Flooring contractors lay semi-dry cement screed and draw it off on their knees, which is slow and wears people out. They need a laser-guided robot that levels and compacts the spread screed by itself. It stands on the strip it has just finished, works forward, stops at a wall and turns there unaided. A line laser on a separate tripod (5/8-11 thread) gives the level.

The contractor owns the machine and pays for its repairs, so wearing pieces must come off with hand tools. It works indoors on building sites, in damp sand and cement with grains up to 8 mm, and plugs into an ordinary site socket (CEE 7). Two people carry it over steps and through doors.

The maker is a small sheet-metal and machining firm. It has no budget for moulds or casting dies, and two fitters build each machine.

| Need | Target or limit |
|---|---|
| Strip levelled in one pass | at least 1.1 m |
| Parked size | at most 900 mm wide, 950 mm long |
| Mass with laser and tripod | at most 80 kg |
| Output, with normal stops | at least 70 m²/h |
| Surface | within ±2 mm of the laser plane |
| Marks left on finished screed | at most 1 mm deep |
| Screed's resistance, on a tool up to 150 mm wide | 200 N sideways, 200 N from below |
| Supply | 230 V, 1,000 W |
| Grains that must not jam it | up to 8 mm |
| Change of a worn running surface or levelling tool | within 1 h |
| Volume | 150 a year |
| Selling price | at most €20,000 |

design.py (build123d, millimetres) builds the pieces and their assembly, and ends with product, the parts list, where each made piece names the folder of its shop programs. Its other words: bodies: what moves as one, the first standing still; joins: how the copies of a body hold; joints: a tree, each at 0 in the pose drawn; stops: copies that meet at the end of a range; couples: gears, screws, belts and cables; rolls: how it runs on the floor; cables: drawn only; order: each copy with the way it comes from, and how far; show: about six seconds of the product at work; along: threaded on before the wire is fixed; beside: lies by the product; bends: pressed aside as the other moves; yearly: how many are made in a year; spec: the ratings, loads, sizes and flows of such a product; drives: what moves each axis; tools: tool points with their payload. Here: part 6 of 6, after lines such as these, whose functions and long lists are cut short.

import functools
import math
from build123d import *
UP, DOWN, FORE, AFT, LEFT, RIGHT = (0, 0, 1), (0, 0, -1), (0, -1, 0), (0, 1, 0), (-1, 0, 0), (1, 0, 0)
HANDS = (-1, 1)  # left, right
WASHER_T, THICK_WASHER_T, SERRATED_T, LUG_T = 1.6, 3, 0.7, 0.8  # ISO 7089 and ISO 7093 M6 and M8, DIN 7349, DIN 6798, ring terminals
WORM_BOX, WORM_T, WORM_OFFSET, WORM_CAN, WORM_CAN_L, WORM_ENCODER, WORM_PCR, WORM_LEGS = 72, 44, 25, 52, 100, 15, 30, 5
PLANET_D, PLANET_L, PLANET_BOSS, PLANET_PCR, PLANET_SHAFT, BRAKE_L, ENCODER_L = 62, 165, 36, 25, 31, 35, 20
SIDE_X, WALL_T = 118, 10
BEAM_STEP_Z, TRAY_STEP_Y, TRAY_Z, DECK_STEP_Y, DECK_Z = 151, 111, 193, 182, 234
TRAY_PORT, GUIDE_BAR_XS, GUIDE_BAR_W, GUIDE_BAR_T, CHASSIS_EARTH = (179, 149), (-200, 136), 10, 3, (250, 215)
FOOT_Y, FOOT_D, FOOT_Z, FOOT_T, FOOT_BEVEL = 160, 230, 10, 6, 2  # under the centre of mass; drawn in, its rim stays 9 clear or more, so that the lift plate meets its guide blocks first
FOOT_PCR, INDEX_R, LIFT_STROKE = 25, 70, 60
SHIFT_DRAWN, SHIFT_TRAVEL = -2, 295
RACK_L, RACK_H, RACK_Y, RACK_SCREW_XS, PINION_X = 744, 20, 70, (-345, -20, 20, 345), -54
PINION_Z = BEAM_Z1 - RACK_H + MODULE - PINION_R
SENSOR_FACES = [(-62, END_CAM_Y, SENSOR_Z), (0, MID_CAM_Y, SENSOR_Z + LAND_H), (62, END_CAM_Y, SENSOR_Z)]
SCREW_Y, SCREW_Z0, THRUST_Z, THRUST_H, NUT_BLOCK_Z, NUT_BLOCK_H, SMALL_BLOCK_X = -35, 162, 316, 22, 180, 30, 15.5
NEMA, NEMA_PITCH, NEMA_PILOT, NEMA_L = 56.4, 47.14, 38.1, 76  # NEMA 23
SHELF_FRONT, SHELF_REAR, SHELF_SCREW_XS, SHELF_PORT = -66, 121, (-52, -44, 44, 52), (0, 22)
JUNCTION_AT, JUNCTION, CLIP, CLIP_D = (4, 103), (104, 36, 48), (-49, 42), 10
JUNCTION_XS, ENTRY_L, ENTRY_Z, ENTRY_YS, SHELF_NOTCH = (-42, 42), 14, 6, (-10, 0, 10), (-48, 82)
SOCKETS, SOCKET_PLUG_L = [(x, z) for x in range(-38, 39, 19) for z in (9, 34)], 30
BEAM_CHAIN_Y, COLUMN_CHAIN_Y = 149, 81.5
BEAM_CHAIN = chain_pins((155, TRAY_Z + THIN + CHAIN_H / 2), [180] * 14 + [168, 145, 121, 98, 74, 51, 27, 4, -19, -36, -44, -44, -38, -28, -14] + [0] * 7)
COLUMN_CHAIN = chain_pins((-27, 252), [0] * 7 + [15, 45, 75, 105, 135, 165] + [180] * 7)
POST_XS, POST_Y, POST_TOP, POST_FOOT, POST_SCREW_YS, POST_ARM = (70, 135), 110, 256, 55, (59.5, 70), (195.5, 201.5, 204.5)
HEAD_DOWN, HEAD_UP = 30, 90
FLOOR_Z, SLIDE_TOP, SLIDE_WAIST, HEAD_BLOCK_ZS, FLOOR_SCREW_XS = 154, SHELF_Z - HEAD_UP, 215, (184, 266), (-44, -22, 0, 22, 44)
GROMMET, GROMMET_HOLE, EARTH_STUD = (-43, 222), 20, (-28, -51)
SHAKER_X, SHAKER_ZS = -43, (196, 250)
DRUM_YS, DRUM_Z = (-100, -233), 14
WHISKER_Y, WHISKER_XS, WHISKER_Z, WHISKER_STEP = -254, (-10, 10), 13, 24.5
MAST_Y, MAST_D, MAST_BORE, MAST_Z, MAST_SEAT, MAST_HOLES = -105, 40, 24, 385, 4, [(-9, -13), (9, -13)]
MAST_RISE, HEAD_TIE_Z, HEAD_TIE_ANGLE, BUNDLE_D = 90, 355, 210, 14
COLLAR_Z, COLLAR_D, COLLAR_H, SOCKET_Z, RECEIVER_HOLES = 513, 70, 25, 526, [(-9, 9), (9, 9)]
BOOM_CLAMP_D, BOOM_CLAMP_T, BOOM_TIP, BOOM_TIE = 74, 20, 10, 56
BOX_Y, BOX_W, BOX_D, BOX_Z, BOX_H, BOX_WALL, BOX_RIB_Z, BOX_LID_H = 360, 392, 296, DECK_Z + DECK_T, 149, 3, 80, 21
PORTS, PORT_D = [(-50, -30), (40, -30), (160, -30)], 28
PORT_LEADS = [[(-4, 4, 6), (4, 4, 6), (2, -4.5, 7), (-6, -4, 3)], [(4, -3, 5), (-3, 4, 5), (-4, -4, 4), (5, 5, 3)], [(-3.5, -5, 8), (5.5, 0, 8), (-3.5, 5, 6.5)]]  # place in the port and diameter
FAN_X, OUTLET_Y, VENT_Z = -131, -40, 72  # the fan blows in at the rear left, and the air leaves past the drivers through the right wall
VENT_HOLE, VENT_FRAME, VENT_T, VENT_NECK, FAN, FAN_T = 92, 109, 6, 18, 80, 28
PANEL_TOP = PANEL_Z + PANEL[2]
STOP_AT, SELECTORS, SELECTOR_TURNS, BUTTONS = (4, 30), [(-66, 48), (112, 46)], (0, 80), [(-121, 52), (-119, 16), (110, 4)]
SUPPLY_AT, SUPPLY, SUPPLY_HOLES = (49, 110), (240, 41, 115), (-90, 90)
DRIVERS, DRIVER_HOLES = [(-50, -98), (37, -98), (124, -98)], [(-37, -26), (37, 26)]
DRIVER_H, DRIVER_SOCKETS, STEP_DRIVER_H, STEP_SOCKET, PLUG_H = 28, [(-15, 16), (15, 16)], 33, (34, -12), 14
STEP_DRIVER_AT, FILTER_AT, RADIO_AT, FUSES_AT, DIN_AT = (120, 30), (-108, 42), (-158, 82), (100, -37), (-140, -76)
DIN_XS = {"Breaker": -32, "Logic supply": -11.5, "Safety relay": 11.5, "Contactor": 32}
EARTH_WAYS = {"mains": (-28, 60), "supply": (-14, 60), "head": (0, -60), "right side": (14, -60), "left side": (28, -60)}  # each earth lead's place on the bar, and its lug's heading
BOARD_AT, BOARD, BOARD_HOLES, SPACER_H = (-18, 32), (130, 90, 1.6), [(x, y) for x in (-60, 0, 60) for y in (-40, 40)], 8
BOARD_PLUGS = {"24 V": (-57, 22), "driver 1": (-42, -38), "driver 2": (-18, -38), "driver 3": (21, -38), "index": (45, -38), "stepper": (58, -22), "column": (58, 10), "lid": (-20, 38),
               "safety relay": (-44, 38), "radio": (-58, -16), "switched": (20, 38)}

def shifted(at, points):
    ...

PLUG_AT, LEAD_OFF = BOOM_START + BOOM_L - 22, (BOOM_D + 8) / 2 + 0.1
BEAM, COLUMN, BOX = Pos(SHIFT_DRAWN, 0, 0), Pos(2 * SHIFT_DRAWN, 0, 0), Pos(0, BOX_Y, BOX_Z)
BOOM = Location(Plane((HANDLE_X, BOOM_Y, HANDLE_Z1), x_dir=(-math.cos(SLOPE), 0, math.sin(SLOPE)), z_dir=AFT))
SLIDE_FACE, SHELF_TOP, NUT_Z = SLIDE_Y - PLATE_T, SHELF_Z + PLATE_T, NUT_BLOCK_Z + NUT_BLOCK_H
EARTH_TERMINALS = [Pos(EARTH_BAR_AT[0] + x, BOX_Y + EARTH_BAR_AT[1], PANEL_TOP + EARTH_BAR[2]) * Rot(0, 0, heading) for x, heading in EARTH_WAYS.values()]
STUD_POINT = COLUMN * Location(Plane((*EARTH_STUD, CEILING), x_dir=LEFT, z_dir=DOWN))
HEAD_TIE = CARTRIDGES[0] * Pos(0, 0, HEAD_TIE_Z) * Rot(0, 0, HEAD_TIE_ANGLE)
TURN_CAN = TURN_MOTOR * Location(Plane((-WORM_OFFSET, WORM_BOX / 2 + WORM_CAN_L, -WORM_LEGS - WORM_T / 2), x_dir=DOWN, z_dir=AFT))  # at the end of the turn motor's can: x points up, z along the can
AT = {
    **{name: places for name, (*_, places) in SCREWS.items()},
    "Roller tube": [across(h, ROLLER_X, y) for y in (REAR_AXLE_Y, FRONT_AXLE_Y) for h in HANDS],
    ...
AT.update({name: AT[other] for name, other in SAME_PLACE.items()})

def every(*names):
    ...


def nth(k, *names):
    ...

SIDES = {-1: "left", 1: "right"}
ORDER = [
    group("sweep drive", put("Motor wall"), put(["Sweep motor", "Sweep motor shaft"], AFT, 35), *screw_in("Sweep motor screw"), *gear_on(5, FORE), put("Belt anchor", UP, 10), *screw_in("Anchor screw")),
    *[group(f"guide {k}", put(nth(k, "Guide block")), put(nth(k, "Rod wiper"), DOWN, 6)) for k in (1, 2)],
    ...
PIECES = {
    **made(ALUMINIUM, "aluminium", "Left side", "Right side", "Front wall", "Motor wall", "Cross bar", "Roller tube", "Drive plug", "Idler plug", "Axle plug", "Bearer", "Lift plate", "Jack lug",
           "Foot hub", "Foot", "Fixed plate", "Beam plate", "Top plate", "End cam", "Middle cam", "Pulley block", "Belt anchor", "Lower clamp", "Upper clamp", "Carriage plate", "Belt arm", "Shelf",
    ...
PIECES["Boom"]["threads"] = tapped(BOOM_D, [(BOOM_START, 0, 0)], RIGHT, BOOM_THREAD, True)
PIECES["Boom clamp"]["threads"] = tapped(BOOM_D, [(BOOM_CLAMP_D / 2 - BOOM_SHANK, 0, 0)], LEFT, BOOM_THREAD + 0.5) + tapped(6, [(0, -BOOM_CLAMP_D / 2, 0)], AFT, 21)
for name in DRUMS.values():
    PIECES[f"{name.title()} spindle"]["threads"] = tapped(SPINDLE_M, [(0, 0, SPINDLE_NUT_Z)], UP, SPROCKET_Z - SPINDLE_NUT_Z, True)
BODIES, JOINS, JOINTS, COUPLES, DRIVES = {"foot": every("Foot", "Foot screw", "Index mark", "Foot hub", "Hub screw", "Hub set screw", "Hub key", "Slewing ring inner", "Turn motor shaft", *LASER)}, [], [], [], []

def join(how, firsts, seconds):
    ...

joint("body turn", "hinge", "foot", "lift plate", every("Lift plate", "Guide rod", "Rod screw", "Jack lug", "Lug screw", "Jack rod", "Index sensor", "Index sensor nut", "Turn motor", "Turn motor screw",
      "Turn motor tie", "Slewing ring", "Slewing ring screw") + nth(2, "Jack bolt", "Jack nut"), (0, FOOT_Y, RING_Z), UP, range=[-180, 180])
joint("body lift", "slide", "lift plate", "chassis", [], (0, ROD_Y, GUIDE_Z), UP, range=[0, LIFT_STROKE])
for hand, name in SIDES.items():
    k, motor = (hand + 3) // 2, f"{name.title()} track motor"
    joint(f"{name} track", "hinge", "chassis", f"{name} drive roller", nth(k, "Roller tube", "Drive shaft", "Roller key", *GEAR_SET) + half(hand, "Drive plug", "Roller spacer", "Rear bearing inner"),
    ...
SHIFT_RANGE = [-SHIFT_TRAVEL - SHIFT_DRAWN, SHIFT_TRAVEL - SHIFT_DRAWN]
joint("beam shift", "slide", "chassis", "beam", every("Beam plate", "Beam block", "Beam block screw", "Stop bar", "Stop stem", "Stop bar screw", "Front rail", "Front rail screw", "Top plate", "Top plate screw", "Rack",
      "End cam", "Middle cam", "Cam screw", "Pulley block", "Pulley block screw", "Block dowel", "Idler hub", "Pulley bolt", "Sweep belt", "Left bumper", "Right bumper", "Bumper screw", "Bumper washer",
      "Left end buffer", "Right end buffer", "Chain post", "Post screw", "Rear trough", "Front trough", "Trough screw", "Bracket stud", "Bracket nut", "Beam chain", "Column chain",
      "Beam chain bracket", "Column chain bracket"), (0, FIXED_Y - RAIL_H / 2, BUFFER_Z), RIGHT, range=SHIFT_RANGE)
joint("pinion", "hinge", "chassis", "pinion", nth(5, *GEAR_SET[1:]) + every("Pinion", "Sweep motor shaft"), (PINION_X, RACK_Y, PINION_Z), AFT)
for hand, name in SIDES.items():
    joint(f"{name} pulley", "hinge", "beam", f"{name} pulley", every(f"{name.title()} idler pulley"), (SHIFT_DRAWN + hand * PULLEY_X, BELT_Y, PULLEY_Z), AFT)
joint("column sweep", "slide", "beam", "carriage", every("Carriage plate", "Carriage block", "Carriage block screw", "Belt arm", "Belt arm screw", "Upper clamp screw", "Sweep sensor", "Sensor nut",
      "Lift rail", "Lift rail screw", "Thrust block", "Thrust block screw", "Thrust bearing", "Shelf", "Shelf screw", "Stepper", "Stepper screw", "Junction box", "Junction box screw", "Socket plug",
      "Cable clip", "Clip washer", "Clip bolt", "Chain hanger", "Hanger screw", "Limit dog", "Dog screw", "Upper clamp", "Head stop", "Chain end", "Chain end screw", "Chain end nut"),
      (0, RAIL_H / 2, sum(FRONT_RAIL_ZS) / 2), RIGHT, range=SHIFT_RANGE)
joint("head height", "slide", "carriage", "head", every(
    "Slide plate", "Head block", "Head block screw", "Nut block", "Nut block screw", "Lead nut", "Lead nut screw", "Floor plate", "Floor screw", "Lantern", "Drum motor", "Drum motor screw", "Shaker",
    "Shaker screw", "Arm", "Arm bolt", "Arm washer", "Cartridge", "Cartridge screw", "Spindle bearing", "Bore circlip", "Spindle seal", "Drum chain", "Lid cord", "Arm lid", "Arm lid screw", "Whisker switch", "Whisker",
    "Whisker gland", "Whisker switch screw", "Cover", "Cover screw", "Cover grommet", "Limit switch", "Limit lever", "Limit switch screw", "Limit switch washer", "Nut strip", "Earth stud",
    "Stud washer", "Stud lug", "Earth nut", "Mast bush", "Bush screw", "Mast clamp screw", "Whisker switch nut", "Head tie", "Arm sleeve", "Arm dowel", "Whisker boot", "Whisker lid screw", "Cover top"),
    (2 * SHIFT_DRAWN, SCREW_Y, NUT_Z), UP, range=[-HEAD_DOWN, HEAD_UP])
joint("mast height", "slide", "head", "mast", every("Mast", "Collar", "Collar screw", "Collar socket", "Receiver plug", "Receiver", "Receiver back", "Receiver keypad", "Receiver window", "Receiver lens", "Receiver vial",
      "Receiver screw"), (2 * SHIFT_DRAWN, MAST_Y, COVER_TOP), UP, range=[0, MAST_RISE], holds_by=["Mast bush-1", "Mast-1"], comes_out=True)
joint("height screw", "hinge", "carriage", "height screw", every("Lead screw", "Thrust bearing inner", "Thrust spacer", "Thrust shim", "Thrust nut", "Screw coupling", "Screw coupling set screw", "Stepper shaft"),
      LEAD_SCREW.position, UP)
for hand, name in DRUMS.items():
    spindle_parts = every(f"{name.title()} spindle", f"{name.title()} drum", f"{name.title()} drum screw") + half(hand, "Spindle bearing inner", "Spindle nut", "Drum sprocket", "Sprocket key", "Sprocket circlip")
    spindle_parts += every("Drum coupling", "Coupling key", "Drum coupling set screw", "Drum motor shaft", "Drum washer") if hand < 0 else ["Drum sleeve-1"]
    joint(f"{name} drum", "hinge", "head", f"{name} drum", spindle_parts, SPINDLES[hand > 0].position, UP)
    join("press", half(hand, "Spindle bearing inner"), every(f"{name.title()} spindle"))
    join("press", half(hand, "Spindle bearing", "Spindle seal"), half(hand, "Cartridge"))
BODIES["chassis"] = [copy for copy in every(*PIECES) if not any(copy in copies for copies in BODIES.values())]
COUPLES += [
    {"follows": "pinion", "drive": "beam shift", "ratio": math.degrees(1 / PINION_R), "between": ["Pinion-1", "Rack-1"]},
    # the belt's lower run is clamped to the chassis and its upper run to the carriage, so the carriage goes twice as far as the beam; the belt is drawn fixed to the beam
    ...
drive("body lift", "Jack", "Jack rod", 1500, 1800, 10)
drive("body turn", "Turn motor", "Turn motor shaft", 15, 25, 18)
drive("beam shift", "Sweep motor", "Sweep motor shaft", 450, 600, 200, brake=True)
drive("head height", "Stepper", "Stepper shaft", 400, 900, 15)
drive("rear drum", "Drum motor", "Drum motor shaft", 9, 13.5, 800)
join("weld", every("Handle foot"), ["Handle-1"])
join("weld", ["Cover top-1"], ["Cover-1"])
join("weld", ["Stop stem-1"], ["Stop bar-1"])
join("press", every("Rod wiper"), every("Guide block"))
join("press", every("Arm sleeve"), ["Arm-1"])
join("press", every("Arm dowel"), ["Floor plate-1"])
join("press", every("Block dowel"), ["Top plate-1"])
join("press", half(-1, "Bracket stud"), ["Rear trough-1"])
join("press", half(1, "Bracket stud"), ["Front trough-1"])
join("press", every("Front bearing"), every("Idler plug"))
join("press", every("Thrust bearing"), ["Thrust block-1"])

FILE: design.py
join("press", every("Hinge pin"), ["Control box-1"])
join("snap", every(*DIN_XS), ["DIN rail-1"])
join("snap", every("Filter fan", "Outlet filter"), ["Control box-1"])
join("snap", every("Left port seal", "Middle port seal", "Right port seal"), ["Deck-1"])
join("tie", ["Boom tie-1", "Boom tie-1", "Boom tie-2", "Handle tie-1", "Head tie-1", "Turn motor tie-1"], ["Boom-1", "Mains plug-1", "Boom-1", "Handle-1", "Drum motor-1", "Turn motor-1"])

# ---- Electrics
# Mains, 110 to 230 V, 11 A at most: plug, double-insulated lead, gland, isolator, residual-current breaker, filter, and the two supplies.
# Earth: the lead's core goes to the earth bar on the panel. Each earth lead has a ring lug, a serrated washer and a screw of its own there: mains, supply, each side plate, and by the drum lead the cover's stud.
#   Deck, pan and handle are bonded to the side plates by their dry screws; serrated washers bite through the handle's paint, and into the panel under the bar's two screws.
# 24 V logic, 1 A, from a supply of its own, so that no drive can dip it: controller board, sensors, switches, safety relay, contactor coil, fan and sounder.
#   5 V, 0.5 A, from the board's regulator: processor, encoders, the jack's potentiometer, radio, laser receiver.
# 24 V drives, 41.7 A: supply, contactor, fuse block. One pole feeds driver 3 (fuse 25 A); the other feeds drivers 1 (15 A) and 2 (10 A), the stepper driver (5 A) and the board's switched input (3 A).
#   The most at one time is 36 A: drums 12, sweep 8.5, tracks 12, stepper 2.8, shaker and brake 0.7. Jack and turn motor run only while these rest.
# The stop button's two channels open the safety relay, which drops the contactor: every motor, the shaker too, loses its supply, and the sweep's brake closes. One green button resets the relay.
# Each motor has its own enable, speed (PWM) and direction line, and the stepper its own enable; the board and the drivers pull them low. A motor runs only while enable and speed are both high,
#   so one broken or stuck line starts nothing. Each driver limits its motor's current to the peak.
# Motor driver 1: left and right track, 3 A rated and 6 A peak each, by the track leads, which also carry the Hall encoders.
# Motor driver 2: jack (3 A, 6 A peak, with its potentiometer) and turn motor (1 A, 3 A peak, with its encoder), by their own leads.
#   The jack is enabled only while the middle sensor sees the cam's land (beam within 8 of centre, which shifts the centre of mass by 4); the turn motor only with the jack out, and the tracks
#   only with it within 2 of home, both read from its potentiometer. While the jack is out, the sweep is disabled and its brake closed.
# Motor driver 3: sweep motor (6.4 A, 8.5 A peak, with its encoder and brake) by its lead; drum motor (8 A, 12 A peak) by the drum lead in the chains, 3 x 1.5 mm2 with the earth.
# Stepper driver: height stepper, 2.8 A a phase, by the stepper lead in the chains, 4 x 0.5 mm2.
# Board outputs, from the switched input: the shaker, 0.35 A, by the signal lead in the chains, 12 x 0.25 mm2; the sweep's brake, 0.35 A, on a pin of its own, by way of driver 3's plug.
# Board inputs: three sweep sensors, two height limits, whisker switch and laser receiver by the signal lead; index sensor; jack position; two buttons; a thermistor for the air in the box.
#   Each selector has two contacts, one for each end position, on two inputs that are pulled low: both open is neutral.
#   One end sensor on warns of the sweep's end; both on (from shift 280) mark it, and the sweep brakes to 290. The buffers touch at 295.
# The sweep has a brake that closes without power; the worms, the jack and the lead screw lock themselves.


def cable(d, finish, *runs):
    """Each run is a body and its points; at a point the cable heads midway between the directions of the stretches before and after it."""
    points = [(body, Vector(p)) for body, *some in runs for p in some]
    ways = [(points[min(k + 1, len(points) - 1)][1] - p).normalized() + (p - points[max(k - 1, 0)][1]).normalized() if 0 < k < len(points) - 1
            else points[max(k, 1)][1] - points[max(k, 1) - 1][1] for k, (_, p) in enumerate(points)]
    return {"d": d, "finish": finish, "through": [[body, [round(v, 1) for v in p], [round(v, 3) for v in way.normalized()]] for (body, p), way in zip(points, ways)]}


def in_box(*points):
    """Points above the panel."""
    return ("chassis", *[(x, BOX_Y + y, PANEL_TOP + z) for x, y, z in points])


def on_column(body, *points):
    return (body, *[(x + 2 * SHIFT_DRAWN, y, z) for x, y, z in points])

def from_board(name, *rest):
    """Up from one of the controller's plugs."""
    x, y = shifted(BOARD_AT, [BOARD_PLUGS[name]])[0]
    return [(x, y, SPACER_H + BOARD[2] + 4), (x, y, 32), *rest]


def through_port(k, lead, before, *after, finish=None):
    """A lead from the panel down through its own hole in a port's seal."""
    (x, y), (dx, dy, d) = PORTS[k], PORT_LEADS[k][lead]
    return cable(d, finish or BLACK, in_box(*before, *[(x + dx, y + dy, z) for z in (20, -4, -20, -30)]), *after)


def from_plug(k, *rest):
    """Up from one of the motor drivers' plugs."""
    x, y = [p for at in DRIVERS for p in shifted(at, DRIVER_SOCKETS)][k]
    return [(x, y, DRIVER_H + PLUG_H), (x, y + 2, DRIVER_H + PLUG_H + 12), *rest]


def from_fuse(k, *rest):
    x, y = FUSES_AT[0] + 9 * k - 20, FUSES_AT[1] - 17.5
    return [(x, y, 24), (x, y, 40), *rest]


def din_terminal(name, end, z):
    """The last two points of a lead that comes to a unit on the DIN rail, from the front (-1) or the rear (1)."""
    return [(DIN_AT[0] + DIN_XS[name], DIN_AT[1] + end * reach, z) for reach in (50, 42)]


def from_earth_bar(name, *rest):
    """Out of one of the lugs on the earth bar."""
    lug = Pos(0, -BOX_Y, -PANEL_TOP) * EARTH_TERMINALS[list(EARTH_WAYS).index(name)]
    return [(lug * Pos(reach, 0, 2.5)).position for reach in (19, 22)] + list(rest)


def to_lid(k, switch, before):
    """To a switch's contact block by way of the hinge, with a loop that lets the lid open."""
    (x, y), lane = switch, 4 * k - 40
    return cable(3, GREY, in_box(*before, (lane, -96, 76), (lane, -128, 96), (lane, -124, 126), (lane + 2, -108, 136), (0.7 * x + k, -74, 134), (x, -32, 102), (x, y - 14, 93), (x, y, 107)))


def chain_lead(lead, before):
    """Under the deck, up through the tray, along the beam chain, between the troughs, along the column chain and into the junction box."""
    (x, y), (dx, dy, _), lane, duct = TRAY_PORT, PORT_LEADS[2][lead], (9, 0, -8.5)[lead], POST_TOP + 20 - 8 * lead
    rear, fore, between = BEAM_CHAIN_Y + lane, COLUMN_CHAIN_Y - lane, POST_Y + WALL_T / 2
    end = Vector(JUNCTION_AT[0] - (JUNCTION[0] + ENTRY_L) / 2, JUNCTION_AT[1] + ENTRY_YS[lead], SHELF_TOP + ENTRY_Z)
    low, mid, top = BEAM_CHAIN[-1][1], COLUMN_CHAIN[0][1], COLUMN_CHAIN[-1][1]
    under_deck = [(162 + dx, 324 + 0.7 * dy, 190 - 0.7 * dy), (168 + dx, 296, 174 - dy), (x + 4 + dx, 225, 156 - dy), (x + 12 + dx, y + 22, 160 - dy), (x + 8 + dx, y - dy, 178),
                  (x + dx / 2, y - dy, TRAY_Z + 1), (x - 13, y + 0.8 * lane, BEAM_CHAIN[0][1] - 1.5)]
    crossing = [(160, rear, low), (190 + lane / 2, (rear + between) / 2, (low + duct) / 2), *[(u, between, duct) for u in (166, 154, -36, -46)], (-66 - lane, between, duct + 8),
                (-86 - lane, (between + fore) / 2, duct + 4), (-72 - lane, fore + 1, mid + 2), (-50, fore, mid)]
    return through_port(2, lead, before, ("chassis", *under_deck), ("beam", *[(u, rear, v) for u, v in BEAM_CHAIN], *crossing, *[(u, fore, v) for u, v in COLUMN_CHAIN]),
                        on_column("carriage", (end.X + 7, fore + 2, top + 8), (end.X, end.Y - 9, top + 27), end + Vector(0, 0, -12), end), finish=(BLACK, GREY, BLACK)[lead])


def from_socket(k, *rest):
    """Forward from one of the junction box's plugs."""
    start = (AT["Socket plug"][k] * Pos(0, 0, SOCKET_PLUG_L)).position - COLUMN.position
    return on_column("carriage", start, start + Vector(FORE) * 3, *rest)


def into_head(k, d, finish, a, b, *rest, beyond=()):
    """From the junction box over the shelf's edge, and in a hanging loop to the tie on the drum motor; a and b place it in the bundle. The first socket's leads go through the clip."""
    x, y, _ = HEAD_TIE.position - COLUMN.position + HEAD_TIE.x_axis.direction * ((PLANET_D - 1.6 + BUNDLE_D) / 2)
    way = [(a - 22 + SOCKETS[k][0] / 3, 22, 414 + b)] if k else [(CLIP[0] + 12 + 1.5 * a, CLIP[1] + v, SHELF_TOP + CLIP_D / 2 + 1.5) for v in (5, -7, -14)]
    return cable(d, finish, from_socket(k, *way, (a - 39, -5, 403 + b), (a - 40, -54, 403 + b), (a - 40, -75 - 0.7 * b, 391 + 0.7 * b), (a - 40, -80 - b, 360)),
                 on_column("head", (a - 40, -82 - b, 322), (a - 40, -99, 302 - b), (a - 37, -117 + b, 320), *[(x + a, y + b, HEAD_TIE_Z + v) for v in (-14, -4, 4, 12)], *rest), *beyond)


def limit_terminal(k):
    return (AT["Limit switch"][k] * Pos(5, 0, -7.95)).position - COLUMN.position


BLACK, GREY, WHITE, BROWN, RED, EARTH = "black rubber", "#b4bcc8 plastic", "white plastic", "brown plastic", "red plastic", "#9fb81e plastic"
SUPPLY_TERMINALS, LUG_ENDS = SUPPLY_AT[0] - SUPPLY[0] / 2 + 16.5, [(at * Pos(19, 0, 2.5)).position for at in AT["Earth lug"][:2]]
TIED_LEAD = (WORM_CAN + PORT_LEADS[1][1][2]) / 2 + 0.2
CABLES = [
    # mains
    cable(8, BLACK, ("chassis", (BOOM * Pos(PLUG_AT, 0, -LEAD_OFF)).position, (BOOM * Pos(PLUG_AT - 20, -2, -LEAD_OFF)).position, (-30, 222, 553), (10, 232, 546), (55, 236, 545), (158, 236, 514),
                     (198, 229, 501), (215, 221, 500), (236, 220, 505), *[(BOOM * Pos(BOOM_TIE + k, LEAD_OFF, 0)).position for k in (14, 3, -4)], (299, 217, 490),
                     (312, 204, 469), (298, 204, 454), (272, 206, 459), (261, 210, 476), (280, 216, 484), (297, 240, 466),
                     (304, 270, 426), (312, 290, 372), (316, 298, 300), (312, 300, 258), (302, 300, 240), (280, 320, 236), (256, 400, 270), (240, 437, 295), (217, 439, 296), (186, 439, 296)),
          in_box((150, 79, 52), (0, 80, 60), (-110, 60, 45), (-147, 48, 38))),
    cable(5, BROWN, in_box((-147, 36, 38), (-141, 26, 42), (-160, -6, 42), *din_terminal("Breaker", 1, 40))),
    cable(5, BROWN, in_box((-120, 24, 30), (-126, 16, 50), (-164, -20, 76), (-172, -76, 90), (-172, -122, 74), (-172, -133, 52), *din_terminal("Breaker", -1, 40))),
    cable(5, BROWN, in_box((-120, 62, 30), (-119, 68, 39), (-108, 82, 42), (-76, 98, 40), (SUPPLY_TERMINALS, 100, 40))),
    cable(4, BROWN, in_box((-104, 22, 30), (-110, 16, 42), (-140, -10, 36), *din_terminal("Logic supply", 1, 30))),
    # earth; the cores of the mains lead and the drum lead leave their sheaths where these end, at the isolator and at driver 3's plug
    cable(3, EARTH, in_box(*from_earth_bar("mains", (-143, 21, 17), (-138, 37, 22), (-135, 49, 27), (-140, 55, 30), (-147, 56, 31)))),
    cable(3, EARTH, in_box(*from_earth_bar("supply", (-135, 24, 11), (-135, 66, 9), (-126, 86, 10), (-96, 94, 14), (-72, 100, 20), (SUPPLY_TERMINALS, 100, 20)))),
    cable(3, EARTH, in_box(*from_earth_bar("head", (-116, -29, 20), (-98, -24, 26), (-60, -16, 44), (30, -14, 54), (100, -44, 66), (128, -72, 62), (133, -81, 52), (133, -82, DRIVER_H + PLUG_H)))),
    through_port(0, 3, from_earth_bar("left side", (-86, -32, 20), (-68, -34, 34)), ("chassis", (-66, 322, 208), (-108, 292, 211), LUG_ENDS[0]), finish=EARTH),
    through_port(1, 3, from_earth_bar("right side", (-102, -29, 19), (-84, -24, 24), (-60, -20, 36), (28, -19, 42)), ("chassis", (58, 330, 206), (108, 292, 211), LUG_ENDS[1]), finish=EARTH),
    # 24 V to the drives
    cable(8, RED, in_box((SUPPLY_TERMINALS, 100, 90), (-76, 96, 90), (-100, 70, 80), (-108, 10, 60), *din_terminal("Contactor", 1, 36))),
    cable(8, RED, in_box((FUSES_AT[0] - 30, FUSES_AT[1] - 8, 20), (58, -54, 36), (40, -100, 62), (-70, -120, 60), (-98, -134, 40), *din_terminal("Contactor", -1, 30))),
    *[cable(6, RED, in_box(*from_fuse(k, (0.3 * x + 62, -92, 72 - 6 * k), (x, -120, 46), (x, -124.5, DRIVER_H - 6)))) for k, (x, _) in enumerate(DRIVERS)],
    cable(5, RED, in_box(*from_fuse(3, (110, -14, 46), (112, -3, STEP_DRIVER_H - 6)))),
    cable(4, RED, in_box(*from_board("switched", (40, 50, 56), (110, -30, 58)), *from_fuse(4)[::-1])),
    # logic supply and stop circuit
    cable(4, RED, in_box(*from_board("24 V", (-98, 14, 70), (-144, -14, 62)), *din_terminal("Logic supply", 1, 54))),
    *[to_lid(k, switch, [*din_terminal("Safety relay", 1, 72 - 6 * k)[::-1], (-112, -18, 76 - 6 * k), (-60, -50, 76 - 4 * k)]) for k, switch in enumerate((STOP_AT, BUTTONS[0]))],
    cable(3, RED, in_box(*din_terminal("Safety relay", -1, 66)[::-1], (-118, -134, 54), *din_terminal("Contactor", -1, 42))),
    *[cable(2, finish, in_box((k - 151.5, -34, 64), (k - 152, -10, 88), (k - 162, 76, 96), (FAN_X + k - 34, BOX_D / 2 - VENT_NECK - FAN_T, BOX_Z + VENT_Z + 36 - PANEL_TOP))) for k, finish in ((-2, RED), (2, BLACK))],
    # the controller's signals
    *[to_lid(k, switch, from_board("lid", (4 * k - 48, 40, 68))) for k, switch in enumerate(SELECTORS + BUTTONS[1:], 2)],
    *[cable(4, GREY, in_box(*from_board(f"driver {k}", (x, -50, 48), (x, -68, 42), (x, -71, DRIVER_H)))) for k, (x, _) in enumerate(DRIVERS, 1)],
    cable(3, GREY, in_box(*from_board("stepper", (70, -6, 44), (88, -4, 40), (90, -3, STEP_DRIVER_H - 6)))),
    cable(3, GREY, in_box(*from_board("safety relay", (-90, 30, 56), (-122, -10, 52)), *din_terminal("Safety relay", 1, 50))),
    cable(3, GREY, in_box(*from_board("radio", (-92, 40, 60), (-136, 70, 58), (-156, 81, 34), (*RADIO_AT, 16)))),
    # leads in the chassis
    *[through_port(0, k, from_plug(k, (DRIVERS[0][0] + 8 * h, -48, 56)), ("chassis", (h * 40, 358, 200), (h * 60, 376, 198), (h * 63, 392, 197))) for k, h in enumerate(HANDS)],
    through_port(0, 2, from_plug(4, (88, -66, 70), (-22, -42, 62)), ("chassis", (-50, 336, 185), (PINION_X, 346, 156), (PINION_X, 334, 140), (PINION_X, 315, PINION_Z))),
    through_port(1, 0, from_plug(3, (48, -50, 54)), ("chassis", (36, 320, 204), (8, 300, 192), (0, 278, 190))),
    # the turn motor's lead is tied to the motor and rises from there, well ahead of the pan's lip, in a loop that pays out the lift
    through_port(1, 1, from_plug(2, (30, -48, 54)), ("chassis", (42, 332, 196), (62, 322, 168)), ("lift plate", (88, 290, 152), (88, 254, 150), (74, 236, 134), (61, 244, 113),
                 *[(TURN_CAN * Pos(up, 0, along)).position for up, along in ((TIED_LEAD, -24), (TIED_LEAD, -18), (TIED_LEAD, -12), (TIED_LEAD, 22), (15, 37), (0, 23), (0, WORM_ENCODER))])),
    through_port(1, 2, from_board("index", (31, -22, 40)), ("chassis", (42, 304, 186)), ("lift plate", (52, 246, 136), (60, 194, 166), (69, 166, 156), (INDEX_R, FOOT_Y, 125))),
    # drum, signal and stepper lead through the chains
    chain_lead(0, from_plug(5, (150, -54, 56))),
    chain_lead(1, from_board("column", (62, 40, 58), (140, 4, 72), (164, -22, 52))),
    chain_lead(2, [(*shifted(STEP_DRIVER_AT, [STEP_SOCKET])[0], STEP_DRIVER_H + PLUG_H), (154, 12, 60), (155, -16, 52)]),
    # on the carriage
    cable(5, BLACK, from_socket(9, (26, 26, 436), (4, 6, 448), (0, SCREW_Y + NEMA / 2, 450))),
    *[cable(4, BLACK, from_socket(k, (x / 12 + 10, 36, 410), (x / 12, SHELF_PORT[1] + y / 6 - 4, 396), (x / 12, SHELF_PORT[1] + y / 6 - 4, 376), (0.8 * x, y, z + 141), (x, y, z + 120), (x, y, z + 104)))
      for k, (x, y, z) in enumerate(SENSOR_FACES, 6)],
    # into the head
    into_head(0, 6, BLACK, 3, 0, (-24, -126, 388), (-10, -133, 396), (1, -129, 386), (2, -126, 374)),
    into_head(2, 3, BLACK, -3.2, -4.3, (-40, -130, 380), (-48, -138, 366), (-50, -136, 300), (-46, -100, 270), (SHAKER_X, -77, 258), (SHAKER_X, -74, 243)),
    into_head(3, 3, BLACK, -3.4, 4.2, (-38, -112, 395), (-47, -102, 418), (-56, -91, 417), limit_terminal(0)),
    into_head(4, 3, BLACK, 3.2, -4.3, (-26, -132, 380), (-14, -141, 370), (30, -140, 300), (50, -125, 215), (57, -96, 208), limit_terminal(1)),
    into_head(0, 3, EARTH, 0, -4, (-38, -120, 400), (-50, -88, 462), (-58, -62, 488), (-56, -52, 497), (STUD_POINT * Pos(19, 0, SERRATED_T + 2.5)).position - COLUMN.position),
    into_head(1, 6, WHITE, -3, 0, (-38, -124, 386), (-46, -136, 388), (-52, -141, 366), (-50, -134, 290), (-44, -130, 236), (GROMMET[0], -144, GROMMET[1]), (GROMMET[0], -158, GROMMET[1]), (-43, -168, 206),
              (-35, -172, 186), (-16, -172, 174), (-3, -177, 170), (0, WHISKER_Y + 70, FLOOR_Z + 16)),
    into_head(5, 4, GREY, 0, 4.4, (-32, -112, 420), (-31, -100, 436), (-29, -89, 420), (-25, -94, 390), (-17, -99, 379),
              beyond=[on_column("mast", (-5, -104, 381), (0, MAST_Y, 396), (0, MAST_Y, 510), (6, MAST_Y, SOCKET_Z - 1), (27, MAST_Y, SOCKET_Z))]),
    cable(4, GREY, on_column("mast", (61, MAST_Y, SOCKET_Z + 29), (62, MAST_Y, 566), (70, MAST_Y, 590), (70, MAST_Y, 612), (56, -102, 625), (40, -96, 623), (22, -90, 611))),
]

product = {
    "name": "Laser-guided screed levelling robot",
    "yearly": 150,
    "pieces": PIECES,
    "bodies": BODIES,
    "joins": JOINS,
    "joints": JOINTS,
    "stops": [{"joint": "beam shift", "at": at, "between": [f"{name.title()} end buffer-1", f"Buffer-{k}"]} for k, at, name in zip((1, 2), SHIFT_RANGE, SIDES.values())]
    + [{"joint": "head height", "at": -HEAD_DOWN, "between": ["Nut block-1", "Head stop-1"]}, {"joint": "head height", "at": HEAD_UP, "between": ["Slide plate-1", "Shelf-1"]},
       {"joint": "mast height", "at": 0, "between": ["Collar-1", "Mast bush-1"]}],
    "bends": [nth(k, "Limit lever", "Limit dog") for k in (1, 2)],
    "couples": COUPLES,
    "drives": DRIVES,
    "tools": [{"on": "Front drum-1", "at": [2 * SHIFT_DRAWN, DRUM_YS[1], DRUM_Z], "payload_kg": 2}],  # screed that clings to the drums
    "rolls": {"along": list(FORE), "wheels": [["left track", "Roller tube-1"], ["right track", "Roller tube-2"]]},
    "cables": CABLES,
    "order": ORDER,
    "beside": every("Tripod tubes", "Tripod fittings"),
    "show": [
        {"move": {"head height": -DRUM_Z, "rear drum": 360}, "seconds": 0.5},
        {"move": {"beam shift": -290, "rear drum": 1440}, "seconds": 1.2},
        {"move": {"roll": 80, "rear drum": 1800}, "seconds": 0.5},
        {"move": {"beam shift": 290, "rear drum": 3600}, "seconds": 2},
        {"move": {"roll": 160, "rear drum": 3960}, "seconds": 0.5},
        {"move": {"beam shift": 0, "rear drum": 5040}, "seconds": 1.2},
        {"move": {"head height": 70, "body lift": 50}, "seconds": 0.8},
        {"move": {"body turn": -90}, "seconds": 1.2},
    ],
    "spec": {
        "grams": 67600,
        "volts": 230,
        "watts": 1000,
        "loads": [{"on": "Front drum-1", "newtons": 200, "way": list(RIGHT)}, {"on": "Front drum-1", "newtons": 200, "way": list(UP)}],  # the screed's greatest drag on the drums, and its push from below
    },
}
